We want to build a battery-powered vacuum robot for lifting glass, about 150 a year. Our customers are small glazing and façade firms who still carry heavy panes with four people and hand cups. One person should walk behind it at 4 km/h or so on firm, level floors, take a pane that stands in a rack, turn it, and set it upright in front, along a wall beside the machine, or flat overhead at 3.2 m. It has to carry 600 kg at half a metre beyond the front wheels and 300 kg at one metre. For the last bit they need about 40 mm of sideways adjustment each way under load.

The chassis can't be wider than 900 mm, because it works in the lane beside glass racks, and the whole thing with its suction frame has to pass a 1.2 m opening. Keep it under 1,200 kg for site floors. It runs on 24 V, does 20 panes on a charge and refills overnight from a wall socket. The suction must hold twice the pane's weight even when the low-vacuum alarm starts, and on building sites EN 13155 applies, with its rule about losing part of the vacuum. A dead battery or an emergency stop must never drop a pane or leave it stuck in the air.

We'd like to sell it for about €16,000, so it should cost us no more than €9,000 to build. We're a steel fabrication shop with some machining. There's no money for moulds or castings, and we have only three welders, so parts should locate themselves.

## Design

## What 600 kg asks for

The pane weighs 600 × 9.81 = 5.9 kN. With the boom level and in, the cup faces stand 778 mm ahead of the front axle, 578 mm beyond the tyre. Three cases size the machine:

- **Tipping forward.** 600 × 778 / 1,470 takes 318 kg off the rear wheels.
- **Slipping glass.** An upright pane hangs by friction alone, taken as 0.5.
- **Swung pane.** It pulls 337 mm off the swing pin: 2.0 kN m, or about 2.2 with the head's own weight.

## Staying upright in a narrow lane

| Question | Chosen | Loses, and why |
|---|---|---|
| Reach | Boom that telescopes 600 mm | Fixed long boom: 600 kg at full reach takes 600 × 600 / 1,470 = 245 kg more off the rear, which has about 234 left |
| Forward balance | Counterweights at the rear | Legs ahead of the wheels: they run into the rack's foot |
| Side balance | Hinged arms with castors, 785 mm from the middle when out | Wider track: breaks the 900 mm limit |
| Arm power | Hydraulic cylinders, one pump | Electric screws: four drives, each needing its own way to lower by hand |
| Tilt | Cylinder, rocker and link | Cylinder straight on the 105 mm crank: over 150° its lever falls to 105 × cos 75° = 27 mm, or 1.3 kN m where 2.5 is needed |
| Swing, rotation | By hand, with locks | Two more hydraulic axes: valves, hoses and cost for moves made once per pane |

Fourteen 20 mm plates weigh about 330 kg and sit some 1.27 m behind the front axle, so they put 330 × 1.27 / 1.47 = 285 kg on the rear wheels. Without them the machine tips. Each is about 24 kg and slides on to two welded bars.

The front wheels carry most of the load, so they drive. Twin rear wheels steer by hand, 80° each way, under a folding tiller.

## Six cups, two circuits

A bought 300 mm cup pulls 3.6 kN at -60 kPa, so 3.96 kN at the -66 kPa alarm. Twice the pane's weight needs 2 × 5.9 / (3.96 × 0.5) = 5.96 cups, so the model has six. Building sites and wet glass ask for twelve, as the check against the brief shows.

Each circuit feeds three cups and has its own pump and tank. Every cup has a flow valve that shuts on a torn hose, so a torn cup hose costs one cup. The vacuum has its own battery lead, and the stop button never touches it.

The frame is square tube, 1,640 × 1,080 mm over the cups. Its end arms plug in with 2 mm a side, because raw tube varies, and knob screws clamp them.

## Boom and axes

The outer boom is 140 × 120 × 6 tube, the inner one 120 × 100 × 6, with acetal pads between. At the lift pin the pane bends the boom by 5.89 kN × 1.57 m = 9.2 kN m. If the outer tube took that alone, its 116 cm³ would see 79 MPa, against 355 for the steel. Own weight and the fatigue of the lug welds come on top and still have to be worked out.

| Axis | Needs | Has at 150 bar, or rated |
|---|---|---|
| Lift, boom level | 12.0 kN m pane + about 3 own weight | 46.76 kN × 465 mm = 21.7 kN m |
| Lift, 20° down | about 14 kN m | 46.8 × 394 mm = 18.4 kN m |
| Telescope, 60° up | about 6.7 kN plus pad friction | 29.4 kN |
| Tilt, pane upright | 5.9 kN × 455 mm = 2.7 kN m plus head | 4.38 kN m |
| Tilt, ends of range | 2.51 kN m | 47.1 kN × 55 mm = 2.59 kN m |
| Side shift | about 4 kN of friction | 11.4 kN |
| Drive, level floor | 1,560 kg × 9.81 × 2% × 0.2 m = 61 N m | 196 N m on two wheels |

Lift, telescope and tilt cylinders have load-holding valves. The boom turns on a 40 mm pin in bronze bushes.

The head is top-heavy with the cups up. A 24 mm bolt therefore locks the swing, and a solenoid bolt locks that one until the swing pin stands upright. Rotation has one sprung pin, which locks every 30°, and stops at 168° each way to spare the hoses.

## Made in a welding shop

At 150 a year, laser-cut plate needs no tools and can carry the holes that place bosses, bars and tubes for welding. Frame plates, ribs and lugs don't locate themselves yet: the model must still get tabs and slots for them. This also rules out a moulded hood.

| Pieces | Material | Process, and what it asks |
|---|---|---|
| Chassis, post, lugs, head plates | S355, mostly 6 to 15 mm | Laser, weld; pin holes reamed in line afterwards |
| Booms, frame, stabiliser arms | S355 tube | Sawn; play for raw tube |
| Hood, sheets of the boxes | DC01, 2 mm | Laser, one rolled radius, simple bends |
| Counterweights | S235, 20 mm | Laser |
| Pins, spindle, lock bolts | 42CrMo4 | Turned; pins hardened and ground |
| Greased bushes, gibs | Phosphor bronze | Turned; milled |
| Boom pads | Acetal | Milled or turned; faced to suit each pair of tubes |
| Side shift rail | S355 flat bar | Its tongues are milled after welding |

Transaxle, wheels, cylinders, power pack, hand valve, vacuum pumps, suction plates, batteries and controller are bought.

## Keeping the pane when something fails

A load cell on the steering column weighs the rear wheels. Below 180 kg a limiter stops the drive and dumps the oil for every move but retracting and side shift. With the head swung aside, the boom passes 15° only with both stabilisers out.

The stop button cuts the drive and hydraulic pump motors. A hand pump on the post moves the arm with a dead battery.

## Hoses and leads

Hoses rise beside the post and loop at the boom pivot. The side shift's pair takes up the telescope's stroke in a rolling U. Vacuum hoses are coiled at the telescope and the head, and the head's lead runs in a spiral inside the booms.

## Assembly and service

The lift cylinder's cradle is welded and reamed on the bench, then set into the chassis. Next come axle, steering, stabilisers, tanks, pumps, batteries and weights, followed by boxes, lift cylinder, boom, head and frame. The hood goes on last with six screws, so batteries, pumps and power pack are reached by lifting it and sliding it forward. The electrical units come out on one plate.

## Check against the brief

- **600 kg at 0.5 m, 300 kg at 1 m:** reach met, at 578 and 1,178 mm. Balance is to be tested: we estimate 234 and 196 kg left on the rear wheels. Half out, 450 kg leaves about 185, barely above the trip.
- **Overhead at 3.2 m:** met. The cup faces reach 3,628 mm with the boom fully out and 300 kg, and 3,368 mm half out with 450 kg. With the boom in they stop at 3,108 mm, but at 60° up 600 kg can go 150 mm out: 3,108 + 150 × sin 60° = 3,238 mm, less 20 as springs and lips sink. The pane's middle is then 480 mm behind the front axle, so it loads the rear wheels. The boom must be in again before it comes down.
- **Beside the machine:** partly missed. The cup faces reach 337 mm from the middle and the tyres 400, so a swung pane must stay above the front tyres. The cups must stand 95 mm further from the swing pin, which puts their faces at 432 mm and the glass at 420, once the lips lie flat. Whether 20 mm beside the tyre are enough for a pane that leans is to be tested, and the frame behind the glass still can't go below the tyre's top at 400 mm. A stowed castor that stands 50° out of line reaches 444 mm and would strike a long pane at 420, so its catch must by then hold it in line, at 404 mm. The 95 mm take 600 × 95 / 1,470 = 39 kg more off the rear wheels and raise the swung pane's moment to 5.89 × 0.432 = 2.5 kN m, so counterweights, tilt cylinder, swing pin and side balance have to be worked out again.
- **Sideways adjustment:** met, 50 mm each way against 40, with 11.4 kN against about 4 of friction under load.
- **Chassis 900 mm:** met with the castors pinned. It is 808 with the castors in line, but 912 with both swivelled outward. A lug on each shoe therefore takes a 6 mm detent pin that reaches between the legs of the castor's fork. It stops the castor about 50° out of line, 370 + 74 = 444 mm from the middle, so the chassis stays within 888 mm. The pin's balls have to sit close behind the 6 mm lug: at its tip they would let it slide back about 20 mm and free the castor. The operator pulls the pins when the arms go out and has to put them back before driving on with the arms stowed.
- **1.2 m opening:** met, 1,080 mm with the frame's long side upright. Twelve cups fit inside it in four rows of three, as 4 × 300 = 1,200 and 3 × 300 = 900 mm.
- **Under 1,200 kg:** 960 estimated, to be weighed. The six further cups, the new counterweights, the larger main battery and the reserve battery have the other 240 kg to share.
- **4 km/h:** met with the boom below 15° and the head straight, where 66 rpm on 400 mm tyres is 5 km/h. Otherwise the limiter holds the drive to 1 km/h.
- **One person:** steering needs an estimated 150 N at the grips, to be tested, as is the pull that turns and swings a 600 kg pane by hand.
- **20 panes a charge:** missed by our estimate. Full strokes out and back run the pump about 95 s a pane: 20 × 95 / 3,600 × 122 A = 64 of 100 Ah, before driving and vacuum. At that current a lead-acid battery gives only about 60 of its rated 100 Ah, so a larger one has to be sized.
- **24 V, overnight charge:** met, with two 12 V batteries in series; 100 Ah / 15 A is about 7 h, plus the slower end of the charge. The larger battery takes longer, so the charger has to be sized with it.
- **Twice the weight at the alarm:** missed on wet glass. With a friction of 0.5 it is 6 × 3.96 × 0.5 = 11.9 kN against 11.8, which leaves no spare for wet glass. There must be twelve cups, six a circuit, which hold down to a friction of 11.8 / (12 × 3.96) = 0.25, to be tested wet. Frame, manifolds and hoses have to be laid out for them, and their weight goes into the same sizing.
- **EN 13155 on sites:** missed at 600 kg. One circuit alone holds twice only about 300 kg, and the site rating is 290. With six cups it would hold twice 600 on dry glass, but at a friction of 0.25 only 6 × 3.96 × 0.25 = 5.9 kN, the pane's bare weight, so the site rating has to follow from the wet test.
- **No dropped or stranded pane:** partly missed. An emergency stop leaves the vacuum on, and with the head straight the hand pump lowers the pane. With a dead battery the vacuum pumps stand still, so how long tanks and check valves hold the glass is to be tested. Without current the swing stays locked, so a pane held alongside can't be set down lower than the front tyres. A reserve battery must feed vacuum pumps, limiter and solenoid bolt; its size has to be worked out.
- **€9,000:** not costed; bought units, plate and welding hours must be priced before release, with the parts still to come. Hand swing and rotation, a single transaxle and plate without tooling serve it.

Two more points stay open. Tilt has only 3% in hand at its ends at 150 bar, which pin friction can use up, so its new cylinder or linkage must give more. At the limiter's trip point the machine may tip on a slope of about 6°, so it stays on level floors. Well before that, a two-axis slope sensor on the deck, in front of the post, sounds the alarm and makes the limiter stop lifting and extending. Its angle is still to be worked out, with the new counterweights and the side balance. The drive is only held to 1 km/h, so that the machine can creep back to level floor.

You won't find the twelve cups, their further 95 mm from the swing pin, the new counterweights, the tilt cylinder, swing pin and side balance worked out for them, and the reserve battery in the model that follows yet. We can't release the machine until they are in, the slope sensor's angle is set and the boom's lug welds are worked out, because otherwise glass could fall or the machine tip. The larger main battery and the tabs and slots for welding are still to come too.

design.py (build123d, millimetres) builds the pieces and their assembly, and ends with product, the parts list, where each made piece names the folder of its shop programs. Its other words: bodies: what moves as one, the first standing still; joins: how the copies of a body hold; joints: a tree, each at 0 in the pose drawn; stops: copies that meet at the end of a range; loops: pins that close a linkage; followers: pushed along until they touch; rolls: how it runs on the floor; springs: their two ends; cables: drawn only; order: each copy with the way it comes from, and how far; show: about six seconds of the product at work; along: threaded on before the wire is fixed; carries: the load of its use; yearly: how many are made in a year; spec: the ratings, loads, sizes and flows of such a product; drives: what moves each axis; tools: tool points with their payload. Part 1 of 6:

FILE: design.py
"""Electric vacuum glass lifting robot, 600 kg. x points to the rear, the front axle is at x = 0."""
import math

from build123d import *


SIDES = (-1, 1)
UP, DOWN, FORE, AFT, NEAR, FAR = (0, 0, 1), (0, 0, -1), (-1, 0, 0), (1, 0, 0), (0, -1, 0), (0, 1, 0)
SKIN, PANEL, WALL, WEB, PLATE, SLAB = 2, 3, 6, 8, 12, 15  # stock thicknesses
CLEAR = {4: 4.5, 5: 5.5, 6: 6.6, 8: 9, 10: 11, 12: 13.5}  # clearance holes
NYLON_NUT = {4: 5, 8: 9.2, 10: 11.4}  # heights of ISO 10511 nuts
G_QUARTER, G_PITCH = 13.16, 1.337  # pipe thread G1/4
G_EIGHTH, EIGHTH_PITCH, EIGHTH_L = 9.73, 0.907, 6  # pipe thread G1/8

# Wheels
TYRE_D, TYRE_W, TRACK, RIM_D = 400, 130, 670, 200
AXLE_Z = TYRE_D / 2
HUB_FACE, WHEEL_DISC, WHEEL_PCD, WHEEL_BOLTS = 380, 8, 140, 8
REAR_D, REAR_W, REAR_IN = 300, 100, 40  # twin rear wheels
REAR_AXLE_D, AXLE_FILLET, REAR_HUB_D = 40, 1, 92  # for bearings 6208; on a threshold one stub carries the whole rear load
REAR_RIM_D, TYRE_KEY = 170, (6, 30)  # height and width of the rib that a tyre is moulded over
WHEELBASE = 1470

# Chassis
BODY_HALF, NOSE_HALF, FRAME_HALF = 330, 252, 190
FRAME_IN, BODY_IN = FRAME_HALF - WALL, BODY_HALF - WALL
PANEL_IN, PANEL_LAP = BODY_IN - PANEL, 12  # the side panels lap inside the sills
NOSE_X, BODY_X, KICK_X, BULKHEAD_X, TAIL_X = -70, 220, 965, 1030, 1590
FLOOR_Z, SILL_Z, BELLY_Z, DECK_Z = 120, 235, 285, 570
FLOOR_TOP = FLOOR_Z + WALL
KICK_END = (1060, SILL_Z)
PANEL_FOOT = (940, SILL_Z)  # lower end of the body's slanted rear edge
SEAT_Z, SEAT_Y, SEAT_BOLT, AXLE_SLOT = 240, 220, 45, 84  # axle seats
RIB_X, RIB_TOP, RIB_END, CRADLE_IN = (605, 790), 260, 205, 39  # cradle of the lift cylinder
DUCT_Y, DUCT = 138, (210, 56)  # cable slots in deck and boxes
WINDOW_Z, WINDOW = 433, (64, 206, 12)  # cable ways in the bulkhead
INLET_AT, EARTH_AT = (285, 680), (230, 680)  # mains inlet and earth screw in the bulkhead
FRAME_WINDOW_Z = 215  # lower edge of the frame plates' front window
REAMER_WAY = 50  # in the frame plates, on the axis of the lift cylinder's foot pin
WEIGHT_T, WEIGHTS = 20, 6  # weights behind each side plate
WEIGHT_BOLTS = [(1195, 478), (1375, 478)]
CARRIER_D, CARRIER_HOLE, CARRIER_THREAD = 32, 33, 36  # welded bars that the weights slide on to
CARRIER_Y = (FRAME_IN - 8, BODY_HALF - 5)  # they end inside the side plate, so that the bolts squeeze the stack

# Hood: one arc, level at the bulkhead
HOOD_R, HOOD_Z, SKIRT = 1850, 735, 110
HOOD_CENTRE = (BULKHEAD_X, HOOD_Z - HOOD_R)
HOOD_GAP, HOOD_BUFFER_D = 3, 26  # a side between skirt and body, for weld pull and paint; a rubber buffer fills it at each screw
HOOD_HALF, HOOD_NOSE_IN, HOOD_FRONT, HOOD_STEP = BODY_IN + HOOD_GAP + SKIN, NOSE_HALF + HOOD_GAP, -76, 215
HOOD_SHOULDER, SLOT_X, SLOT_W = HOOD_STEP - 1, 690, 90
RECESS_X, RECESS_HALF, RECESS_SLOPE = (230, 540), 100, 14
HOOD_SCREW_X, HOOD_SCREW_R, NOSE_SCREW = (240, 1000), HOOD_R - SKIRT + 14, (120, 460)
CLINCH_HOLE = 8.7  # for M6 self-clinching nuts
HOOD_HOLE, HOOD_WASHER = 11, (6.4, 17, 3)  # the hood may lie 2.5 off its nuts each way
HOOD_REST_X, HOOD_REST = (300, 640, 960), 40  # places and width of the tongues that the hood lies on

# Post and the two boxes on it
POST_X, POST_HALF, PIVOT = (1100, 1290), 53, (1260, 1255)
BOX_X, BOX_Z, BOX_W, BOX_D, BOX_FRAME = 1180, 650, 236, 174, 6
VALVE_BOX_H, ELECTRIC_BOX_H = 316, 420
BOX_SCREWS = [(x, y) for y in (40, 250) for x in (-45, 45)]
COVER_INSET = 15
SPOOL_X, LEVER_SPLAY, LEVER_AT = (-57, -19, 19, 57), (11, 7), (304, 50)
PORT_PITCH, PORT_Y, REGULATOR_L = 28, 190, 36  # G1/4 hose nuts are 22 across their corners
FEED_X, PORT_Z = SPOOL_X[0] - PORT_PITCH, (33, 33 + PORT_PITCH)  # hose ports of the hand valve
VALVE_TOP, HOSE_WAY_AT, HOSE_WAY = 82, (102, 57), (96, 70, 15)
STOP_BOX, STOP_SCREW = (70, 135), 42  # height and depth on the valve box

# Hand pump on the post's back: its bar points to the left, to the operator at the levers
HAND_PUMP_AT, HAND_BODY, HAND_SCREWS = (-6, 790), (50, 100, 44), [(0, -30), (0, 30)]
SOCKET_AT, SOCKET_D, SOCKET_L, SOCKET_SWING = 90, 26, 90, 20
HAND_BAR, BAR_AT, HAND_PORT = (16, 450), (37, 13), (13, -62)  # the bar is kept upright in an eye of the pump

# Steering
HOUSING_D, HOUSING_L, HOUSING_Z = 100, 108, 499
BEARING_BORE, BEARING_OD, BEARING_T, BEARING_CUP, HOUSING_BORE = 50, 80, 20, 15.5, 72  # taper roller bearing 32010 X
SHIELD_T, LOCK_NUT_D, LOCK_NUT_T = 2, 68, 14
CELL_D, CELL_H = 90, 25  # ring load cell between the column's shoulder and its lower bearing: all the rear wheels' load goes through it
HEAD_PLATE_X, HEAD_PLATE_Z = 1380, 505  # ties the head tube's lower end to the frame
COLUMN_D, COLUMN_FILLET, COLUMN_Z, COLUMN_TOP_D, STEER_HUB_Z, STEER_HUB = 65, 3, 120, 30, 626, (80, 70, 42)
STEER_RANGE, STOP_BAR_D, STOP_BAR_L, STOP_BAR_Z, STOP_POST_R = 80, 25, 130, 452, 70  # steering stops
KEY_W, KEY_H, KEY_L, KEY_DEPTH, KEY_WAY = 8, 7, 28, 4, 3.3  # DIN 6885
ARM_X, ARM_Z, ARM_FLOOR = 126, 744, 728
TILLER_FOOT, TILLER_LEAN, TILLER_L, TILLER_W, TILLER_DEEP = (1501, 762), 10.5, 530, 67, (90, 52)
TILLER_BOLT, HEAD_SCREWS, TILLER_NOSE_R, CREEP_X = (30, 42), [(480, 26), (510, 26)], 8, 432
TILLER_FOLD, TILLER_SLEEVE_D, TILLER_LUG_IN, TILLER_LUG_R, HORN_R = 55, 18, 22, 37.5, 8  # the tiller folds down about its bolt
STRUT_CRANK, STRUT_TOP = (28, 140), (285, 36)  # eyes of its gas spring: radius and angle from the bolt, and place in the tiller
STRUT = dict(tube=18, rod=8, body=130, length=285, stroke=100, eye=16, pin=8, neck=16)
STRUT_BOSS_D, STRUT_GAP, SENSOR_D, SENSOR_L = 14, 8.6, 8, 50
REMOTE_LEADS = {-20: [(1752, 1312), (1696, 1240), (1741, 1175), (1741, 1120), (1741, 1065)],
                20: [(1752, 1312), (1780, 1245), (1766, 1139), (1822, 1139), (1877, 1139)]}

# Stabilisers
STAB_X, STAB_Y, STAB_Z, STAB_TUBE, STAB_WALL, STAB_L = 400, 370, 145, 60, 3, 460
STAB_HEAD_L, STAB_LOCK, DROP_D, DROP_L, PIN_ROOM = 48, (26, 18), 12, 100, 0.5  # solid hinge end, and its lock pin from the hinge
CASTOR_X, CASTOR_D, CASTOR_H, CASTOR_TRAIL = 415, 100, 125, 36
CATCH_X, CATCH_Z, CATCH_D, CATCH_L = 42, 13, 6, 30  # pin that keeps a castor within 50 degrees of its arm's line: place from the stem, and size
# Each castor stands on a shoe that plugs into its arm either way up: down for lifting, 8 above the floor; up for travel, with 145 clear
SHOE_L, SHOE_GAP, SHOE_REACH, SHOE_PIN_X, SHOE_PIN_D, SHOE_PIN_L = 90, 3, 110, 330, 10, 70
SHOE_SPIGOT, SPIGOT_WALL = 50, 4  # 2 a side in the arm, for the tolerance of tube to EN 10219, its inner seam and paint

# Boom: a runs along it from the pivot, b square to it
BOOM_ANGLE, BOOM_LOW, BOOM_B = 60, -20, 170
OUTER, INNER, TUBE_WALL, TUBE_R = (140, 120), (120, 100), 6, 12
OUTER_A, INNER_A, INNER_MITRE, TELESCOPE = (-110, 1195), (510, 1897), 27, 600
LUG_B = 135  # upper edge of the lugs on the boom's sides
LIFT_FOOT, LIFT_PIN = (700, 200), (470, -38)
REACH_FOOT, REACH_PIN = (146, 28), (1796, 28)
COLLAR_L, COLLAR_T, COLLAR_RIM, COLLAR_B = 70, 10, 13, 66
COLLAR_PLAY, COLLAR_R = 1.6, 11  # in all, over a tube that may be 1.1 oversize: a ring hangs on the tube's top, and the weld bridges the rest
PAD_T, PAD_W, PAD_L, PAD_LIP, PAD_SCREW = 3.7, 70, 80, 10, 22  # wear pads, faced to suit each pair of tubes
BARREL_WAY = (34, 4)  # width and depth of the notch in mouth ring and pads that the tilt cylinder dips into with the boom in
PUCK_D, PUCK_BOSS, PUCK_A = 76, 24, 555
CLAMP_A, CLAMP_B, CLAMP_H, CLAMP_GAP = (155, 1160), {-1: (170,), 1: (160, 206)}, 24, 24
NOSE_CLAMP_A, LOOP_CLAMP, LOOP_A = 1960, (1480, 322), 1610  # the side shift's hoses roll in a U between collar and loop clamp as the boom runs in
COLLAR_PLUG_B = 84

# Tilt linkage
TILT_PIN, ROCKER_PIN, TILT_FOOT = (2183, 54), (1987, 101), (1433, 325)
ROCKER_L, LINK_L, LINK_BOW, EYE_R = 220, 285, 28, 32
CRANK_L, CRANK_RISE = 105, 10  # the link's pin in the cheeks, from the tilt pin
LINK_IN, CHEEK_IN, TILT_RANGE = 15.5, 31, (-130, 20)  # the cups lie level overhead from a boom of 40 degrees up

# Head: heights above the tilt pin, about the head's axis
HEAD_X, CHEEK_TOP, SWING_Z = 40, 55, 118
BRACKET_X = (-58, 96)
SECTOR_IN, SECTOR_R, SWING_LOCK_R, YOKE_IN = 15, 69, 50, 33.5
SHIFT, SHIFT_Z, SHIFT_FOOT, SHIFT_PIN = 50, 215, -140, 160  # side shift
SHIFT_PORTS, ELBOW_WAY, ELBOW_AT = (-18, 18), 22, (28, 26)  # its ports face forward through the yoke, over the swing pin
RAIL_Z, RAIL_HALF, RAIL_L, YOKE_L = 242, 75, 300, 330
TONGUE_X, TONGUE_T = (54, 73), 12  # the rail's two edges are milled to this after welding
FORK_SLOT = (28, SHIFT_PIN - SHIFT - 34, 11)  # half width, inner end and corner radius
GIB_X, GIB_Z, GIB_L, GIB_PLAY = (55, 95), 228, 160, 0.15
GIB_SCREW_X, GIB_SCREW_Y = 84, (-64, -38, 38, 64)
GIB_NIPPLE_Y, NIPPLE_THREAD = 51, 8
CARRIAGE_Z, FORK_IN = 263, 13
SPINDLE_Z = CARRIAGE_Z + SLAB
SPINDLE_FLANGE, SPINDLE_SPIGOT, SPINDLE_PCD, SPINDLE_SCREWS, SPINDLE_SINK = (100, 10), 40, 76, 6, 22.4
HUB_Z, DISC_Z, DISC_R, INDEX_R, INDEXES = 294, 297, 132, 112, 12
TURN_STOP_R = 85

# Sprung bolt that locks the rotation; z = 0 is the barrel's mouth
LOCK_D, LOCK_OUT, LOCK_GUIDE, LOCK_TRAVEL, LOCK_GAP = 16, 12, 26, 13, 1.5
LOCK_SLOT = (17.5, 16.2)  # long along the radius, so that welding can't put it out of line
LOCK_SPRING_D, LOCK_WIRE, LOCK_COILS, LOCK_SPRING_L, LOCK_FREE = 15, 1.2, 6, 30, 46  # 18 N in, 33 N drawn back
LOCK_TAIL_D, LOCK_THREAD, LOCK_TIP, LOCK_RELIEF = 10, 8, 12, (6, 2.5)
LOCK_BORE_L = LOCK_GUIDE + LOCK_SPRING_L
LOCK_BARREL_D, LOCK_BARREL_L = 30, LOCK_BORE_L + 6

# Sprung bolt that locks the swing: half a turn of its lever runs a cross pin up the barrel's slanted end, draws the bolt and parks it in a notch
SWING_BOLT_D, SWING_GUIDE, SWING_BARREL_D, SWING_HOLE, SWING_PARK, SWING_PULL = 24, 43, 36, 24.5, 14, 15.5
# A shot bolt in the barrel's side drops into a groove of that bolt, and lets go only while the swing pin is upright, so that the head can't fall over
SHOT_Z, SHOT_ANGLE, SHOT_THREAD, SHOT_D, SHOT_TRAVEL, SHOT_GROOVE, SHOT_L = 35, 120, (12, 1), 6, 4, (18, 7), 56
SWING_SPRING_D, SWING_WIRE, SWING_COILS = 22, 1.6, 5  # 22 N in, 39 N parked
HANDLE_D, HANDLE_AT, HANDLE_END = 16, 110, 120
CAM_ANGLE, CAM_Z, CAM_PIN, CAM_BLANK = 30, 88, (6, 28), 103
SWING_BORE_L, SWING_TAIL_BORE = SWING_GUIDE + LOCK_SPRING_L, HANDLE_D + 0.2
CAM_REST = CAM_Z - SWING_TAIL_BORE / 2 * math.tan(math.radians(CAM_ANGLE)) + CAM_PIN[0] / 2

# Cup frame
FRAME_Z, RAIL_TUBE, ARM_TUBE, FRAME_WALL = 360, 50, 60, 3
RAIL_Y, RUNG_X, CUP_X, CUP_Y, MIDDLE_CUP_Y, ARM_END = 150, 400, 670, 390, 310, 437
CENTRE_L, CENTRE_T, BRACE_L = 330, 10, 150
CENTRE_W = 2 * RAIL_Y + RAIL_TUBE  # centre plate and brace end flush with the rails, so that all four walls of a stub arm are welded
RAIL_END, ARM_SPIGOT, ARM_REACH, KNOB_X, KNOB_L = 560, 40, 100, 525, 55  # the cross arms plug into the rails; a knob screw goes through one wall and presses on the other
SPIGOT_RISE = (RAIL_TUBE - ARM_SPIGOT) / 2 - FRAME_WALL  # the spigots have 2 a side in the raw tube, and are welded high by as much: clamped, the six cups lie in one plane
CUP_D, CUP_H, CUP_FLOAT, CUP_PORT = 300, 54, 8, 85
STEM_D, STEM_THREAD, GUIDE_D, GUIDE_L = 20, 16, 42, 66  # sprung stems
SPRING_D, SPRING_WIRE, SPRING_COILS, SPRING_L, SPRING_FREE = 30, 3, 3, 30, 39
GUIDE_Z = FRAME_Z - GUIDE_L / 2
CUP_Z = GUIDE_Z + GUIDE_L + CUP_FLOAT
SPRING_Z, STEM_HEAD_Z = CUP_Z - SPRING_L, GUIDE_Z + 18
RELEASE_X, RELEASE_SCREW, MANIFOLD = -135, 24, (16, 26, 44)  # half length, half width and height of a release valve's manifold
CUP_PORTS, INLET_Z, SENSE_Z, FLOW_TAIL = (17, 0, -17), 30, 9, (16, 17)  # its ports, and where the hose leaves a flow valve

LEVEL, LEVEL_SCREW, BOOM_LEVEL_AT, HEAD_LEVEL_X = (22, 36, 18), 16, (70, 84), -40  # inclinometers on the right pivot lug and under the tilt top
DECK_LEVEL_X = 1068  # a third one, level on the deck, senses the floor's slope
SWITCH_L, SWITCH_PITCH, SWITCH_NUT = 30, 1, (13, 4)  # short proximity switches
STAB_SWITCH_AT, STAB_SWITCH_OUT = (STAB_X - 23, STAB_Z + STAB_TUBE / 2), 1  # in each sill: it sees the head's long corner while the arm is out
SWING_SWITCH_AT, SWING_SWITCH_OUT = (24, 55), 4.5  # in the front sector: it sees the yoke plate unless the head is swung aside
HEAD_LEAD_AT, CAP_GROMMET = (HEAD_X, 18), 16  # ways for the head's lead

BATTERY, BATTERY_X, BATTERY_BOLT_Y = (175, 330, 220), (318, 507), 110
CLAMP_X, TERMINAL_Y, TERMINAL_H = sum(BATTERY_X) / 2, 130, 14
BATTERY_FUSE_X = (36, 70, 104)  # main, charger and vacuum fuse, from the plus terminal
POCKET_Y, TANK_X, TANK_L, TANK_D, TANK_FOOT, TANK_Z = 257, 505, 350, 114.3, 4, 300
TANK_PORT, TANK_SCREW = (32, 18), 202
PUMP_X, PUMP_SCREW = 845, 46
CHARGER_X, CHARGER_SCREW = 875, 138
PACK_Z, PACK_SCREW, PACK_EAR, MANIFOLD_L = 468, (78, 52), 10, 135
DUMP_Y, DUMP_THREAD = 58, (20, 24)  # cartridge M20 x 1.5 in the manifold
MOUNT_Z, MOUNT_T = 12, 5  # mounting plate in the electrical box
MOUNT_SCREWS = [(x, y) for y in (40, 250) for x in (-75, 75)]
CONTROLLER_AT, CONTROLLER_SCREWS = (0, 335), [(-78, 0), (78, 0)]
CONTACTOR_AT, FUSE_AT, UNIT_SCREW = (-48, 190), (50, 190), 36
LIMITER_AT, LIMITER, LIMITER_SCREW = (0, 249), (96, 48, 40), 56
BOARD_AT, BOARD, BOARD_T, BOARD_POST, BOARD_STUD = (0, 102), (150, 90), 1.6, 10, 6
BOARD_HOLES = [(x, y) for x in (-70, 70) for y in (-40, 40)]
BOARD_PLUGS = {"pump 1": (52, -30), "switch 1": (22, -30), "pump 2": (-8, -30), "switch 2": (-38, -30), "supply": (54, 33), "cup 1": (38, 33), "cup 2": (19, 33), "lamp": (1, 33),
               "dump": (-46, 33), "control": (-59, 33), "spools": (-56, 14), "overload": (-54.5, -6)}
PLUG_MOUTH = 9  # a lead ends in its plug, this far above the board
LEAD_AT = (60, 110)  # gland for the tiller lead
GAUGE_AT = [(45, 95), (-45, 95)]
CUP_SWITCH, CUP_SWITCH_DROP = (22, 48), 9  # on each gauge's stem, under the roof
KEY_AT, VACUUM_KEY_AT, METER_AT = (245, 135), (185, 135), (330, 125)
CONSOLE_Y, PANEL_GAUGE_X, SIGNAL_X, SWING_BUTTON_AT = 128, 38, 94, (240, 135)  # two flush gauges, lamp and sounder face the operator from the valve box's top
PANEL_GAUGE = (63, 68, 6, 30)  # case, bezel, height and depth

# Pins, bushes and cylinders
PIN_PLAY, PIN_HEAD, PIN_TAIL, CLIP_PLAY = 0.06, 5, 5, 0.5
CENTRE_HOLE = 3.5  # depth
PIN_FLAT, PIN_STOP, STOP_PLAY = 1.5, (10, 24), 0.3  # a flat on the head lies against a welded stop, so that a pin turns only in its bushes
SHIM, SHIM_D = 3, {30: 42, 40: 50}  # DIN 988 rings, 0 to 6 mm as the tube and plates of a boom turn out
LINER_WALL, LINER_PLAY, SWING_BUSH = 2, 0.04, (26, 53)  # steel-backed PTFE bushes to ISO 3547, which run dry; length and flange of the swing's
BUSH_WALL, BUSH_FLANGE, BUSH_L = 4, 2.5, 25
BUSH_PRESS, BUSH_PLAY = 0.08, 0.09  # the bore closes by 0.07 when a bush is pressed in
CIRCLIP = {20: (19, 1.2, 2.6), 30: (28.6, 1.5, 3.5), 40: (37.5, 1.75, 4.4)}  # DIN 471: groove, thickness, width
BOOM_GRIP, NOSE_GRIP = OUTER[1] + 2 * PLATE, INNER[1] + 2 * PLATE
FOOT_GRIP, LINK_GRIP, YOKE_GRIP, FORK_GRIP = [2 * (inner + PLATE) for inner in (CRADLE_IN, CHEEK_IN, YOKE_IN, FORK_IN)]
PIVOT_BOSS, SWING_BOSS, TILT_BOSS = (40, 66, 113), (40, 60, 62), (30, 55, 93)  # pin, outside, length
LIFT_RAM = dict(bore=63, rod=40, tube=75, pin=30, eye=56, foot=77, tip=118, closed=866, stroke=610, neck=34, side=0, valve=True, seat=30)  # its valve sits so far up that the hose nuts clear the cradle
REACH_RAM = dict(bore=50, rod=30, tube=60, pin=30, eye=50, foot=118, tip=98, closed=1047, stroke=606, neck=140, side=-90, valve=True, nut=92)
TILT_RAM = dict(bore=70, rod=30, tube=80, pin=30, eye=56, foot=98, tip=30, closed=445, stroke=262, neck=40, side=0, valve=True, elbow=26)
VALVE_PAD, VALVE_H, VALVE_L, VALVE_SCREWS = 8, 22, 78, [(10, 16), (68, -16)]  # holding valves
SHIFT_RAM = dict(bore=40, rod=25, tube=50, pin=20, eye=36, foot=66, tip=25.5, closed=250, stroke=100, neck=35, side=90, valve=False)


def polar(r, angle, about=(0, 0)):
    return (about[0] + r * math.cos(math.radians(angle)), about[1] + r * math.sin(math.radians(angle)))


def ring(r, count, start=0):
    return [polar(r, start + 360 * k / count) for k in range(count)]


def bearing_to(p, q):
    return math.degrees(math.atan2(q[1] - p[1], q[0] - p[0]))


def crossing(first, second):
    """Where two lines meet, each given by its distance from the origin and the angle of its normal."""
    (p, a), (q, b) = first, second
    return polar((q - p * math.cos(math.radians(b - a))) / math.sin(math.radians(b - a)), a + 90, polar(p, a))


def on_hood(x, r=HOOD_R):
    """The point at x on an arc about the hood's centre."""
    return (x, HOOD_CENTRE[1] + math.sqrt(r * r - (x - HOOD_CENTRE[0]) ** 2))


def hood_angle(x):
    return bearing_to(HOOD_CENTRE, on_hood(x))


PANEL_HEAD = on_hood(BULKHEAD_X, HOOD_R - SKIRT)
PANEL_SLANT = bearing_to(PANEL_FOOT, PANEL_HEAD)
KICK_SLANT = bearing_to((KICK_X, FLOOR_Z), KICK_END)
CRANK_PIN = polar(CRANK_L, 180 - BOOM_ANGLE - CRANK_RISE, TILT_PIN)
SPAN = math.dist(ROCKER_PIN, CRANK_PIN)
ROCKER_ANGLE = bearing_to(ROCKER_PIN, CRANK_PIN) + math.degrees(math.acos((ROCKER_L**2 + SPAN**2 - LINK_L**2) / (2 * ROCKER_L * SPAN)))
KNEE_PIN = polar(ROCKER_L, ROCKER_ANGLE, ROCKER_PIN)
STOP_POSTS = [polar(STOP_POST_R, 90 + s * (STEER_RANGE + math.degrees(math.asin(STOP_BAR_D / STOP_POST_R))), (WHEELBASE, 0)) for s in SIDES]
TURN_RANGE = 180 - 2 * math.degrees(math.asin(9 / TURN_STOP_R))  # two M12 screw heads meet
PACK_SCREWS = [(s * PACK_SCREW[0], PACK_Z + PACK_SCREW[1]) for s in SIDES]
HOOD_SCREWS = [on_hood(x, HOOD_SCREW_R) for x in HOOD_SCREW_X]
PAD_REACH = TUBE_WALL + 4 + COLLAR_RIM / 2  # from the inner boom's face to the pad screws
CUPS = [(x, s * (CUP_Y if x else MIDDLE_CUP_Y)) for x in (-CUP_X, 0, CUP_X) for s in SIDES]


# Features that many pieces share
def outline(*nodes, mode=Mode.ADD):
    """A face whose rim runs anticlockwise through corners (x, y) and round circles (x, y, r); a negative r is a hollow."""
    nodes = [(Vector(n[0], n[1]), n[2] if len(n) > 2 else 0) for n in nodes]
    runs, edges = [], []
    for (p, r), (q, s) in zip(nodes, nodes[1:] + nodes[:1]):
        way, lean = (q - p).normalized(), (r - s) / (q - p).length
        out = way * lean + Vector(way.Y, -way.X) * math.sqrt(1 - lean * lean)
        runs.append((p + out * r, q + out * s))
    for (a, b), (c, _) in zip(runs, runs[1:] + runs[:1]):
        edges.append(Edge.make_line(a, b))
        if (c - b).length > 1e-6:
            edges.append(Edge.make_tangent_arc(b, (b - a).normalized(), c))
    add(Face(Wire(edges)), mode=mode)


def patch(x0, x1, y0, y1, r=0, mode=Mode.ADD):
    with Locations(((x0 + x1) / 2, (y0 + y1) / 2)):
        RectangleRounded(x1 - x0, y1 - y0, r, mode=mode) if r else Rectangle(x1 - x0, y1 - y0, mode=mode)


def holes(d, spots):
    with Locations(*spots):
        Circle(d / 2, mode=Mode.SUBTRACT)


def hood_arc(r, mode):
    with Locations(HOOD_CENTRE):
        Circle(r, mode=mode)


def axle_slot():
    outline((-AXLE_SLOT / 2, 0), (AXLE_SLOT / 2, 0), (0, AXLE_Z - 4, AXLE_SLOT / 2), mode=Mode.SUBTRACT)


def block(x0, x1, y0, y1, z0, z1, mode=Mode.ADD):
    with Locations(((x0 + x1) / 2, (y0 + y1) / 2, (z0 + z1) / 2)):
        Box(x1 - x0, y1 - y0, z1 - z0, mode=mode)


def bar(d, p, q, mode=Mode.ADD):
    way = Vector(q) - Vector(p)
    add(Solid.make_cylinder(d / 2, way.length, Plane(origin=p, z_dir=way)), mode=mode)


def rod(d, z0, z1, at=(0, 0), mode=Mode.ADD):
    bar(d, (*at, z0), (*at, z1), mode)


def bores(d, spots, z0, z1):
    for at in spots:
        rod(d, z0, z1, at, Mode.SUBTRACT)


def centre_hole(z, way):
    add(Solid.make_cone(CENTRE_HOLE * math.tan(math.radians(30)), 0, CENTRE_HOLE, Plane((0, 0, z), z_dir=(0, 0, way))), mode=Mode.SUBTRACT)


def tube_section(w, h, wall, r=None):
    RectangleRounded(w, h, r or 2 * wall)
    RectangleRounded(w - 2 * wall, h - 2 * wall, (r or 2 * wall) - wall, mode=Mode.SUBTRACT)


def rims(piece, z, r=None):
    """The round edges at height z, or the one of radius r."""
    return [e for e in piece.edges().filter_by(GeomType.CIRCLE) if abs(e.center().Z - z) < 1e-6 and (r is None or abs(e.radius - r) < 1e-6)]


def make_strip(length, width, thickness):
    """A plain plate, from x = 0 and centred in y."""
    with BuildPart() as strip:
        with BuildSketch():
            patch(0, length, -width / 2, width / 2)
        extrude(amount=thickness)
    return strip.part


# Chassis
def make_floor():
    with BuildPart() as floor:
        with BuildSketch():
            patch(BODY_X, KICK_X, -BODY_IN, BODY_IN)
            holes(CLEAR[8], [(CLAMP_X, s * BATTERY_BOLT_Y) for s in SIDES])
            holes(6, [(TANK_X + e * TANK_SCREW, s * POCKET_Y) for s in SIDES for e in SIDES])
            holes(6, [(PUMP_X, s * POCKET_Y + e * PUMP_SCREW) for s in SIDES for e in SIDES])
            holes(6, [(CHARGER_X, s * CHARGER_SCREW) for s in SIDES])
            holes(20, [(LIFT_FOOT[0], s * 120) for s in SIDES])  # drains
        extrude(amount=WALL)
    return floor.part


def make_frame_plate():
    with BuildPart() as plate:
        with BuildSketch():
            outline((NOSE_X, FLOOR_TOP), (KICK_X, FLOOR_TOP), KICK_END, (1170, SILL_Z), (1210, BELLY_Z - PLATE), (TAIL_X - 60, BELLY_Z - PLATE), (TAIL_X, 335), (TAIL_X, DECK_Z),
                    (BULKHEAD_X - 20, DECK_Z), (860, 440), (200, 440), (NOSE_X, 345))
            axle_slot()
            patch(280, 560, FRAME_WINDOW_Z, 345, 40, Mode.SUBTRACT)
            patch(820, 930, 250, 370, 40, Mode.SUBTRACT)
            holes(REAMER_WAY, [LIFT_FOOT])
            holes(CARRIER_D + 0.4, WEIGHT_BOLTS)
        extrude(amount=WALL)
    return plate.part


def make_sill():
    top = BELLY_Z - 5
    with BuildPart() as sill:
        with BuildSketch():
            outline((BODY_X, FLOOR_Z), (KICK_X, FLOOR_Z), KICK_END, (1170, SILL_Z), (1205, top), (PANEL_FOOT[0] + 11, top), PANEL_FOOT, (BODY_X, SILL_Z))
            holes(SENSOR_D, [STAB_SWITCH_AT])  # M8 x 1
        extrude(amount=WALL)
    return sill.part


def make_side_panel():
    """It stands between the step panel and the pocket end."""
    front, low, rear_edge = BODY_X + PANEL, SILL_Z - PANEL_LAP, (Vector(PANEL_FOOT).dot(Vector(polar(1, PANEL_SLANT - 90))) - PANEL, PANEL_SLANT - 90)
    with BuildPart() as panel:
        with BuildSketch():
            outline((front, low), crossing((low, 90), rear_edge), crossing((BULKHEAD_X, 0), rear_edge), (BULKHEAD_X, HOOD_Z), (front, HOOD_Z))
            hood_arc(HOOD_R - SKIRT + 30, Mode.INTERSECT)
            for x in HOOD_REST_X:  # the hood lies on these with its holes in line
                patch(x - HOOD_REST / 2, x + HOOD_REST / 2, on_hood(x, HOOD_SCREW_R)[1], HOOD_Z)
            hood_arc(HOOD_R - SKIN, Mode.INTERSECT)
            holes(CLINCH_HOLE, HOOD_SCREWS)
        extrude(amount=PANEL)
    return panel.part


def make_nose_panel():
    with BuildPart() as panel:
        with BuildSketch():
            patch(NOSE_X, BODY_X, FLOOR_TOP, NOSE_SCREW[1] + 20)
            hood_arc(HOOD_R - 12, Mode.INTERSECT)
            axle_slot()
            holes(CLINCH_HOLE, [NOSE_SCREW])
        extrude(amount=PANEL)
    return panel.part


def make_step_panel():
    return make_strip(445 - FLOOR_TOP, BODY_IN - FRAME_HALF, PANEL)


def make_pocket_end():  # closes the body in front of the weights
    return make_strip(505, BODY_IN - FRAME_HALF, PANEL)


def make_bumper():
    return make_strip(360 - FLOOR_TOP, 2 * NOSE_HALF, WALL)


def make_kick_plate():
    return make_strip(92, 2 * FRAME_IN, WALL)


def make_tail_plate():
    return make_strip(DECK_Z - 345, 2 * FRAME_IN, WALL)


def make_rib():
    middle, end, flat = RIB_TOP - FLOOR_TOP, RIB_END - FLOOR_TOP, CRADLE_IN + PLATE + 10
    with BuildPart() as rib:
        with BuildSketch():
            outline((0, -FRAME_IN), (end, -FRAME_IN), (middle, -flat), (middle, flat), (end, FRAME_IN), (0, FRAME_IN))
            holes(44, [(50, s * 115) for s in SIDES])
        extrude(amount=PLATE)
    return rib.part


def make_post_foot():
    return make_strip(POST_X[1] + 10 - BULKHEAD_X - WALL, 2 * FRAME_IN, PLATE)


def make_post_web():
    return make_strip(760, 2 * (POST_HALF - PLATE), WALL)


def make_pump_pad():
    return make_tapped_pad(*HAND_BODY[:2], PLATE, 8, HAND_SCREWS)


def make_axle_seat():
    with BuildPart() as seat:
        with BuildSketch():
            patch(-66, 66, FRAME_HALF - SEAT_Y, NOSE_HALF - PANEL - SEAT_Y)
            holes(CLEAR[12], [(s * SEAT_BOLT, 0) for s in SIDES])
        extrude(amount=PLATE)
    return seat.part


def make_cradle_lug():
    with BuildPart() as lug:
        with BuildSketch():
            patch(RIB_X[0] + PLATE, RIB_X[1], FLOOR_TOP, RIB_TOP - 8)
            holes(30, [LIFT_FOOT])
        extrude(amount=PLATE)
    return lug.part


def make_bulkhead():
    with BuildPart() as wall:
        with BuildSketch():
            patch(-FRAME_IN, FRAME_IN, 205, DECK_Z)
            patch(-FRAME_HALF, FRAME_HALF, DECK_Z, PANEL_HEAD[1])
            patch(-HOOD_HALF, HOOD_HALF, PANEL_HEAD[1], HOOD_Z)
            for s in SIDES:
                patch(s * DUCT_Y - WINDOW[0] / 2, s * DUCT_Y + WINDOW[0] / 2, WINDOW_Z - WINDOW[1] / 2, WINDOW_Z + WINDOW[1] / 2, WINDOW[2], Mode.SUBTRACT)  # ways for hoses and leads
            holes(CLEAR[10], PACK_SCREWS)
            holes(22.3, [INLET_AT])
            holes(6, [EARTH_AT])
        extrude(amount=WALL)
    return wall.part


def make_deck():
    with BuildPart() as deck:
        with BuildSketch():
            front, back = BULKHEAD_X + WALL, TAIL_X + 10
            outline((front, -FRAME_HALF), (back - 20, 20 - FRAME_HALF, 20), (back - 20, FRAME_HALF - 20, 20), (front, FRAME_HALF))
            patch(POST_X[0] - 0.3, POST_X[1] + 0.3, -POST_HALF - 0.1, POST_HALF + 0.1, mode=Mode.SUBTRACT)
            holes(HOUSING_D + 0.4, [(WHEELBASE, 0)])
            holes(5, [(DECK_LEVEL_X + s * LEVEL_SCREW, 0) for s in SIDES])  # for the slope sensor
            with Locations(*[(BOX_X, s * DUCT_Y) for s in SIDES]):
                SlotOverall(*DUCT, mode=Mode.SUBTRACT)
        extrude(amount=PLATE)
    return deck.part


def make_head_plate():
    back = TAIL_X - WALL
    with BuildPart() as plate:
        with BuildSketch():
            outline((HEAD_PLATE_X, -45), (WHEELBASE - 40, -FRAME_IN), (WHEELBASE + 40, -FRAME_IN), (back, -60), (back, 60), (WHEELBASE + 40, FRAME_IN), (WHEELBASE - 40, FRAME_IN), (HEAD_PLATE_X, 45))
            holes(HOUSING_D + 0.4, [(WHEELBASE, 0)])
            holes(STOP_BAR_D + 0.4, STOP_POSTS)
        extrude(amount=WALL)
    return plate.part


def make_post_plate():
    with BuildPart() as plate:
        with BuildSketch():
            outline((POST_X[0], BELLY_Z), (POST_X[1], BELLY_Z), (POST_X[1], 1050), (*PIVOT, 58), (POST_X[0], 1070))
            holes(PIVOT_BOSS[1] + 0.4, [PIVOT])
            holes(110, [(sum(POST_X) / 2, (BELLY_Z + DECK_Z) / 2)])  # the welder's way to the webs' inner seams
            holes(8, [(BOX_X + x, BOX_Z + y) for x, y in BOX_SCREWS])
        extrude(amount=PLATE)
    return plate.part


def make_side_plate():
    with BuildPart() as plate:
        with BuildSketch():
            outline((978, BELLY_Z + 5, 5), (1550, BELLY_Z + 5, 5), (1540, 530, 10), (1508, DECK_Z - 10, 10), (1040, DECK_Z - 5, 5))
            holes(CARRIER_HOLE, WEIGHT_BOLTS)
        extrude(amount=WEIGHT_T)
    return plate.part


def make_counterweight():
    with BuildPart() as weight:
        add(make_side_plate())
        with BuildSketch(), Locations((sum(x for x, _ in WEIGHT_BOLTS) / 2, DECK_Z - 55)):
            SlotOverall(120, 40)  # hand hole
        extrude(amount=WEIGHT_T, mode=Mode.SUBTRACT)
    return weight.part


def make_weight_carrier():
    length = CARRIER_Y[1] - CARRIER_Y[0]
    with BuildPart() as carrier:
        rod(CARRIER_D, 0, length)
        chamfer(rims(carrier, length), 2)
        tapped_end(20, 2.5, length, -1, CARRIER_THREAD)
    return carrier.part


# Hood
def make_hood_top():
    def sector(x0, x1, grow=0):
        with BuildSketch(Plane.XZ) as band:
            outline(HOOD_CENTRE, polar(2 * HOOD_R, hood_angle(x1), HOOD_CENTRE), polar(2 * HOOD_R, hood_angle(x0), HOOD_CENTRE))
            hood_arc(HOOD_R + grow, Mode.INTERSECT)
            hood_arc(HOOD_R - SKIN - grow, Mode.SUBTRACT)
        return band.sketch

    with BuildPart() as top:
        extrude(sector(HOOD_FRONT, BULKHEAD_X), HOOD_NOSE_IN + SKIN, both=True)
        extrude(sector(HOOD_SHOULDER, BULKHEAD_X), HOOD_HALF, both=True)
        extrude(sector(*RECESS_X, 5), RECESS_HALF, both=True, mode=Mode.SUBTRACT)
        extrude(sector(SLOT_X + SLOT_W / 2, BULKHEAD_X + 10, 5), SLOT_W / 2, both=True, mode=Mode.SUBTRACT)  # open to the rear, to pass the lift cylinder
        (x0, z0), (x1, z1) = [polar(HOOD_R + s * 8, hood_angle(SLOT_X + SLOT_W / 2), HOOD_CENTRE) for s in SIDES]
        bar(SLOT_W, (x0, 0, z0), (x1, 0, z1), Mode.SUBTRACT)
    return top.part


def make_hood_skirt():
    with BuildPart() as skirt:
        with BuildSketch():
            patch(HOOD_STEP, BULKHEAD_X, 0, HOOD_Z + 10)
            hood_arc(HOOD_R - SKIN, Mode.INTERSECT)
            hood_arc(HOOD_R - SKIRT, Mode.SUBTRACT)
            holes(HOOD_HOLE, HOOD_SCREWS)
        extrude(amount=SKIN)
    return skirt.part


def make_nose_skirt():
    with BuildPart() as skirt:
        with BuildSketch():
            outline((HOOD_FRONT + 2, 318), (140, 345, -100), (HOOD_STEP + SKIN, 445), (HOOD_STEP + SKIN, HOOD_Z), (HOOD_FRONT + 2, HOOD_Z))
            hood_arc(HOOD_R - SKIN, Mode.INTERSECT)
            holes(HOOD_HOLE, [NOSE_SCREW])
        extrude(amount=SKIN)
    return skirt.part


def make_hood_step():
    return make_strip(on_hood(HOOD_STEP, HOOD_R - SKIN)[1] - on_hood(HOOD_STEP + SKIN, HOOD_R - SKIRT)[1], HOOD_HALF - HOOD_NOSE_IN - 2 * SKIN, SKIN)


RECESS_LIP = polar(HOOD_R - SKIN, hood_angle(RECESS_X[0]), HOOD_CENTRE)
RECESS_BACK = polar(HOOD_R - SKIN, hood_angle(RECESS_X[1]), HOOD_CENTRE)
RECESS_L = (RECESS_BACK[0] - RECESS_LIP[0]) / math.cos(math.radians(RECESS_SLOPE))


def make_recess_wall():
    low = (RECESS_LIP[0], RECESS_LIP[1] - 14)
    far = polar(RECESS_L + 10, RECESS_SLOPE, low)
    with BuildPart() as wall:
        with BuildSketch():
            outline(low, far, (far[0], HOOD_Z), (low[0], HOOD_Z))
            hood_arc(HOOD_R - SKIN, Mode.INTERSECT)
        extrude(amount=SKIN)
    return wall.part


def make_recess_floor():
    return make_strip(RECESS_L - 0.5, 2 * RECESS_HALF, SKIN)


def make_recess_end():
    return make_strip(48, 2 * RECESS_HALF, SKIN)


# Valve box and electrical box: x across, y up, z out from the post
def make_box_shell(height):
    with BuildPart() as shell:
        with BuildSketch(Plane.XZ):
            patch(-BOX_W / 2, BOX_W / 2, 0, 2 * BOX_D, 2 * SKIN)
            patch(SKIN - BOX_W / 2, BOX_W / 2 - SKIN, SKIN, 2 * BOX_D, SKIN, Mode.SUBTRACT)
            patch(-BOX_W, BOX_W, 0, BOX_D, mode=Mode.INTERSECT)
        extrude(amount=-height)
        bores(CLEAR[8], BOX_SCREWS, 0, SKIN)
    return shell.part


def make_valve_box_shell():
    with BuildPart() as shell:
        add(make_box_shell(VALVE_BOX_H))
        with BuildSketch(Plane.YZ.offset(BOX_W / 2)):
            with Locations(HOSE_WAY_AT):  # the boom's hoses leave here
                RectangleRounded(*HOSE_WAY)
            with Locations(*[(STOP_BOX[0] + s * STOP_SCREW, STOP_BOX[1]) for s in SIDES]):
                Circle(CLEAR[4] / 2)
            with Locations(STOP_BOX):
                Circle(7)
        extrude(amount=-SKIN, mode=Mode.SUBTRACT)
        bar(22.3, (-BOX_W / 2, *SWING_BUTTON_AT), (SKIN - BOX_W / 2, *SWING_BUTTON_AT), Mode.SUBTRACT)
    return shell.part


def make_electric_box_shell():
    with BuildPart() as shell:
        add(make_box_shell(ELECTRIC_BOX_H))
        with BuildSketch(Plane.YZ.offset(-BOX_W / 2)):  # key switches, battery meter and tiller lead
            with Locations(KEY_AT, VACUUM_KEY_AT, LEAD_AT):
                Circle(22.3 / 2)
            with Locations(METER_AT):
                Circle(26)
        extrude(amount=SKIN, mode=Mode.SUBTRACT)
    return shell.part


def box_lid():
    patch(-BOX_W / 2, BOX_W / 2, 0, BOX_D + BOX_FRAME, 2)


def make_box_bottom():
    with BuildPart() as lid:
        with BuildSketch():
            box_lid()
            with Locations((0, DUCT_Y - POST_HALF)):
                SlotOverall(*DUCT, mode=Mode.SUBTRACT)
        extrude(amount=SKIN)
    return lid.part


def make_valve_box_top():
    with BuildPart() as lid:
        with BuildSketch():
            box_lid()
            patch(-94, 94, LEVER_AT[1] - 19, LEVER_AT[1] + 19, 8, Mode.SUBTRACT)
            for d, x in ((PANEL_GAUGE[0] + 0.5, PANEL_GAUGE_X), (22.3, SIGNAL_X)):
                holes(d, [(s * x, CONSOLE_Y) for s in SIDES])
        extrude(amount=SKIN)
    return lid.part


def make_electric_box_top():
    with BuildPart() as lid:
        with BuildSketch():
            box_lid()
            holes(13.5, GAUGE_AT)
        extrude(amount=SKIN)
    return lid.part


def cover_screws(height):
    return [(s * (BOX_W / 2 - COVER_INSET), y) for s in SIDES for y in (COVER_INSET, height - COVER_INSET)]


def make_box_frame(height):
    with BuildPart() as frame:
        with BuildSketch():
            patch(-BOX_W / 2, BOX_W / 2, 0, height)
            patch(16 - BOX_W / 2, BOX_W / 2 - 16, 16, height - 16, 22, Mode.SUBTRACT)
            holes(6, cover_screws(height))
        extrude(amount=BOX_FRAME)
    return frame.part


def make_box_cover(height):
    with BuildPart() as cover:
        with BuildSketch():
            patch(5 - BOX_W / 2, BOX_W / 2 - 5, 5, height - 5, 6)
            holes(CLEAR[6], cover_screws(height))
        extrude(amount=SKIN)
    return cover.part


def make_mounting_plate():
    with BuildPart() as plate:
        with BuildSketch():
            patch(-93, 93, 26, ELECTRIC_BOX_H - 26, 12)
            holes(CLEAR[6], MOUNT_SCREWS)
            holes(5, [(CONTROLLER_AT[0] + x, CONTROLLER_AT[1] + y) for x, y in CONTROLLER_SCREWS])
            holes(5, [(x + s * UNIT_SCREW, y) for x, y in (CONTACTOR_AT, FUSE_AT) for s in SIDES])
            holes(5, [(LIMITER_AT[0] + s * LIMITER_SCREW, LIMITER_AT[1]) for s in SIDES])
            holes(3, [(BOARD_AT[0] + x, BOARD_AT[1] + y) for x, y in BOARD_HOLES])
        extrude(amount=MOUNT_T)
    return plate.part


def make_vacuum_board():  # switches both pumps, sounds the alarm and works the dump valve
    with BuildPart() as board:
        with BuildSketch():
            Rectangle(*BOARD)
            holes(3.2, BOARD_HOLES)
        extrude(amount=BOARD_T)
    return board.part


def make_battery_tray():
    length, half = BATTERY[0] / 2 + 0.5, BATTERY[1] / 2 + 0.5
    with BuildPart() as tray:
        with BuildSketch():
            patch(BODY_X + 1, RIB_X[0] - 1, -half - 10, half + 10, 4)
            for x in BATTERY_X:
                patch(x - length, x + length, -half, half, 4, Mode.SUBTRACT)
            patch(*BATTERY_X, 25 - half, half - 25, mode=Mode.SUBTRACT)
        extrude(amount=WALL)
    return tray.part


def make_battery_clamp():
    with BuildPart() as clamp:
        with BuildSketch():
            RectangleRounded(60, 2 * BATTERY_BOLT_Y + 40, 8)
            holes(CLEAR[8], [(0, s * BATTERY_BOLT_Y) for s in SIDES])
        extrude(amount=WALL)
    return clamp.part


# Vacuum tanks
def make_tank_tube():
    with BuildPart() as tube:
        with BuildSketch(Plane.YZ):
            Circle(TANK_D / 2)
            Circle(TANK_D / 2 - PANEL, mode=Mode.SUBTRACT)
        extrude(amount=TANK_L / 2, both=True)
    return tube.part


def make_tank_end():
    with BuildPart() as end:
        with BuildSketch():
            outline((-40, FLOOR_TOP + TANK_FOOT - TANK_Z), (40, FLOOR_TOP + TANK_FOOT - TANK_Z), (0, 0, TANK_D / 2 + 5))
            holes(G_QUARTER, [(s * TANK_PORT[0], TANK_PORT[1]) for s in SIDES])
            patch(-26, 26, FLOOR_TOP + TANK_FOOT - TANK_Z + 20, -TANK_D / 2 - 14, 12, Mode.SUBTRACT)
        extrude(amount=WEB)
    return end.part


def make_tank_foot():
    with BuildPart() as foot:
        with BuildSketch():
            patch(TANK_L / 2 - 10, TANK_SCREW + 15, -46, 46, 8)
            holes(CLEAR[6], [(TANK_SCREW, 0)])
        extrude(amount=TANK_FOOT)
    return foot.part


# Stabilisers
STAB_REACH = STAB_Y - BODY_HALF


def make_stabiliser_lug():
    lock = (STAB_LOCK[0], -STAB_LOCK[1])
    with BuildPart() as lug:
        with BuildSketch():
            outline((-42, STAB_REACH), (-14, -12, 22), (*lock, 16), (52, STAB_REACH))
            holes(20, [(0, 0)])
            holes(DROP_D + PIN_ROOM, [lock])
        extrude(amount=SLAB)
    return lug.part


def make_stabiliser_rib():  # carries the lugs' moment from the sill to the frame plate
    with BuildPart() as rib:
        with BuildSketch():
            outline((FRAME_HALF, FLOOR_TOP), (BODY_IN, FLOOR_TOP), (BODY_IN, SILL_Z - PANEL_LAP - 1), (FRAME_HALF, FRAME_WINDOW_Z))
        extrude(amount=WEB)
    return rib.part


SHOE_X = STAB_L - SHOE_L
ARM_L = SHOE_X - SHOE_GAP  # from the hinge to the arm's mouth, which keeps clear of the spigot's weld

def make_stabiliser_head():
    """Its inner face lies on the sill when the arm is stowed, and its long corner when the arm is out."""
    half = STAB_TUBE / 2
    with BuildPart() as head:
        with BuildSketch():
            outline((0, STAB_REACH), (-STAB_REACH, -half), (STAB_HEAD_L, -half), (STAB_HEAD_L, STAB_REACH))
            holes(20, [(0, 0)])
            holes(DROP_D + PIN_ROOM, [(STAB_LOCK[0], -STAB_LOCK[1]), STAB_LOCK[::-1]])  # stowed and out
        extrude(amount=half, both=True)
    return head.part


def make_square_tube(size, wall, x0, x1, d=0, spots=()):
    """Along x, with upright holes through both walls."""
    with BuildPart() as tube:
        with BuildSketch(Plane.YZ.offset(x0)):
            tube_section(size, size, wall)
        extrude(amount=x1 - x0)
        bores(d, [(x, 0) for x in spots], -size, size)
    return tube.part


def make_stabiliser_arm():
    return make_square_tube(STAB_TUBE, STAB_WALL, STAB_HEAD_L, ARM_L, SHOE_PIN_D + PIN_ROOM, [SHOE_PIN_X])


def make_castor_shoe():
    return make_square_tube(STAB_TUBE, STAB_WALL, SHOE_X + WALL, STAB_L)


def make_shoe_plate():  # closes the shoe's front, and carries its spigot
    with BuildPart() as plate:
        with BuildSketch():
            RectangleRounded(STAB_TUBE, STAB_TUBE, 2 * STAB_WALL)
        extrude(amount=WALL)
    return plate.part


SHOE_SPIGOT_X = (ARM_L - SHOE_REACH, SHOE_X)


def make_shoe_spigot():
    return make_square_tube(SHOE_SPIGOT, SPIGOT_WALL, *SHOE_SPIGOT_X, SHOE_PIN_D + PIN_ROOM, [SHOE_PIN_X])


def make_castor_pad():
    return make_tapped_pad(SHOE_L - 6, STAB_TUBE, PLATE, 12, [(0, 0)])


def make_catch_lug():  # its pin reaches between the legs of the castor's fork, and its balls must lock close behind this lug
    with BuildPart() as lug:
        with BuildSketch():
            patch(-12, 12, -CATCH_Z - 8, 0)
            holes(CATCH_D + PIN_ROOM, [(0, -CATCH_Z)])
        extrude(amount=WALL)
    return lug.part


def make_tube_cap():
    with BuildPart() as cap:
        with BuildSketch():
            RectangleRounded(ARM_TUBE - 2, ARM_TUBE - 2, 6)
        extrude(amount=PANEL)
    return cap.part


# Pins, bushes and bosses
def make_pin(d, grip):
    groove, clip, _ = CIRCLIP[d]
    with BuildPart() as pin:
        rod(d + 10, 0, PIN_HEAD)
        rod(d - PIN_PLAY, -grip - PIN_TAIL - 0.5, 0)
        rod(d + 1, -grip - CLIP_PLAY - clip - 0.1, -grip - CLIP_PLAY, mode=Mode.SUBTRACT)
        rod(groove, -grip - 3, -grip)
        chamfer(rims(pin, PIN_HEAD) + rims(pin, -grip - PIN_TAIL - 0.5), 1)
        centre_hole(-grip - PIN_TAIL - 0.5, 1)
        if d >= 30:
            block(d / 2 + PIN_FLAT, d, -d, d, 0, PIN_HEAD, Mode.SUBTRACT)
    return pin.part


def make_pin_stop():
    return make_strip(*PIN_STOP, PIN_HEAD)


def make_bush(d):
    with BuildPart() as bush:
        rod(d + 20, 0, BUSH_FLANGE)
        rod(d + 2 * BUSH_WALL + BUSH_PRESS, -BUSH_L, 0)
        bores(d + BUSH_PLAY, [(0, 0)], -BUSH_L, BUSH_FLANGE)
        chamfer(rims(bush, -BUSH_L) + rims(bush, BUSH_FLANGE, (d + BUSH_PLAY) / 2), 0.5)
    return bush.part


def make_sleeve(bore, outside, length, lead=0.5):
    with BuildPart() as sleeve:
        rod(outside, -length / 2, length / 2)
        bores(bore, [(0, 0)], -length / 2, length / 2)
        chamfer(sleeve.edges().filter_by(GeomType.CIRCLE), lead)
    return sleeve.part


def make_boss(pin, outside, length):
    with BuildPart() as boss:
        add(make_sleeve(pin + 2 * BUSH_WALL, outside, length, 1))
        bar(6, (0, 0, 0), (outside, 0, 0), Mode.SUBTRACT)  # grease nipple, between the two bushes
    return boss.part


def make_link_bush():
    return make_sleeve(30 + LINER_PLAY, 30 + 2 * LINER_WALL, SLAB)


def make_swing_bush():
    d, (length, flange) = SWING_BOSS[0], SWING_BUSH
    with BuildPart() as bush:
        rod(flange, 0, LINER_WALL)
        rod(d + 2 * LINER_WALL, LINER_WALL - length, 0)
        bores(d + LINER_PLAY, [(0, 0)], -length, LINER_WALL)
        chamfer(rims(bush, LINER_WALL - length) + rims(bush, LINER_WALL, (d + LINER_PLAY) / 2), 0.5)
    return bush.part


def make_swing_boss():
    return make_sleeve(SWING_BOSS[0] + 2 * LINER_WALL, *SWING_BOSS[1:], 1)


def make_link_spacer():
    return make_sleeve(38, 48, 2 * LINK_IN)


# Steering, and the bearing set that it shares with the frame's rotation
SEAT_D, SEAT_DEPTH = BEARING_OD - 0.03, BEARING_T - 1  # N7, for the cups of bearing 32010 X


def make_bearing_housing():
    with BuildPart() as housing:
        rod(HOUSING_D, 0, HOUSING_L)
        bores(HOUSING_BORE, [(0, 0)], 0, HOUSING_L)
        bores(SEAT_D, [(0, 0)], 0, SEAT_DEPTH)
        bores(SEAT_D, [(0, 0)], HOUSING_L - SEAT_DEPTH, HOUSING_L)
        chamfer(rims(housing, 0) + rims(housing, HOUSING_L), 1)
    return housing.part


def make_bearing_shield():  # gap seal over each bearing
    with BuildPart() as shield:
        with BuildSketch():
            Circle(HOUSING_D / 2 - 2)
            holes(BEARING_BORE + 0.3, [(0, 0)])
        extrude(amount=SHIELD_T)
    return shield.part


JOURNAL_L = HOUSING_L + 2 + 2 * SHIELD_T  # over both bearings and their shields
COLUMN_SHOULDER = HOUSING_Z - 1 - SHIELD_T - CELL_H
COLUMN_TOP = STEER_HUB_Z + STEER_HUB[2] - 2
AXLE_HOLE, STOP_HOLE = REAR_AXLE_D + 8, STOP_BAR_D + 0.2
KEY_Z, END_THREAD = STEER_HUB_Z + 20, 24


def tapped_end(d, pitch, z, way, depth):
    """A blind thread on the axis, from z inward along way."""
    rod(d, z, z + way * depth, mode=Mode.SUBTRACT)
    rod(d - pitch, z, z + way * (depth + 4 * pitch), mode=Mode.SUBTRACT)
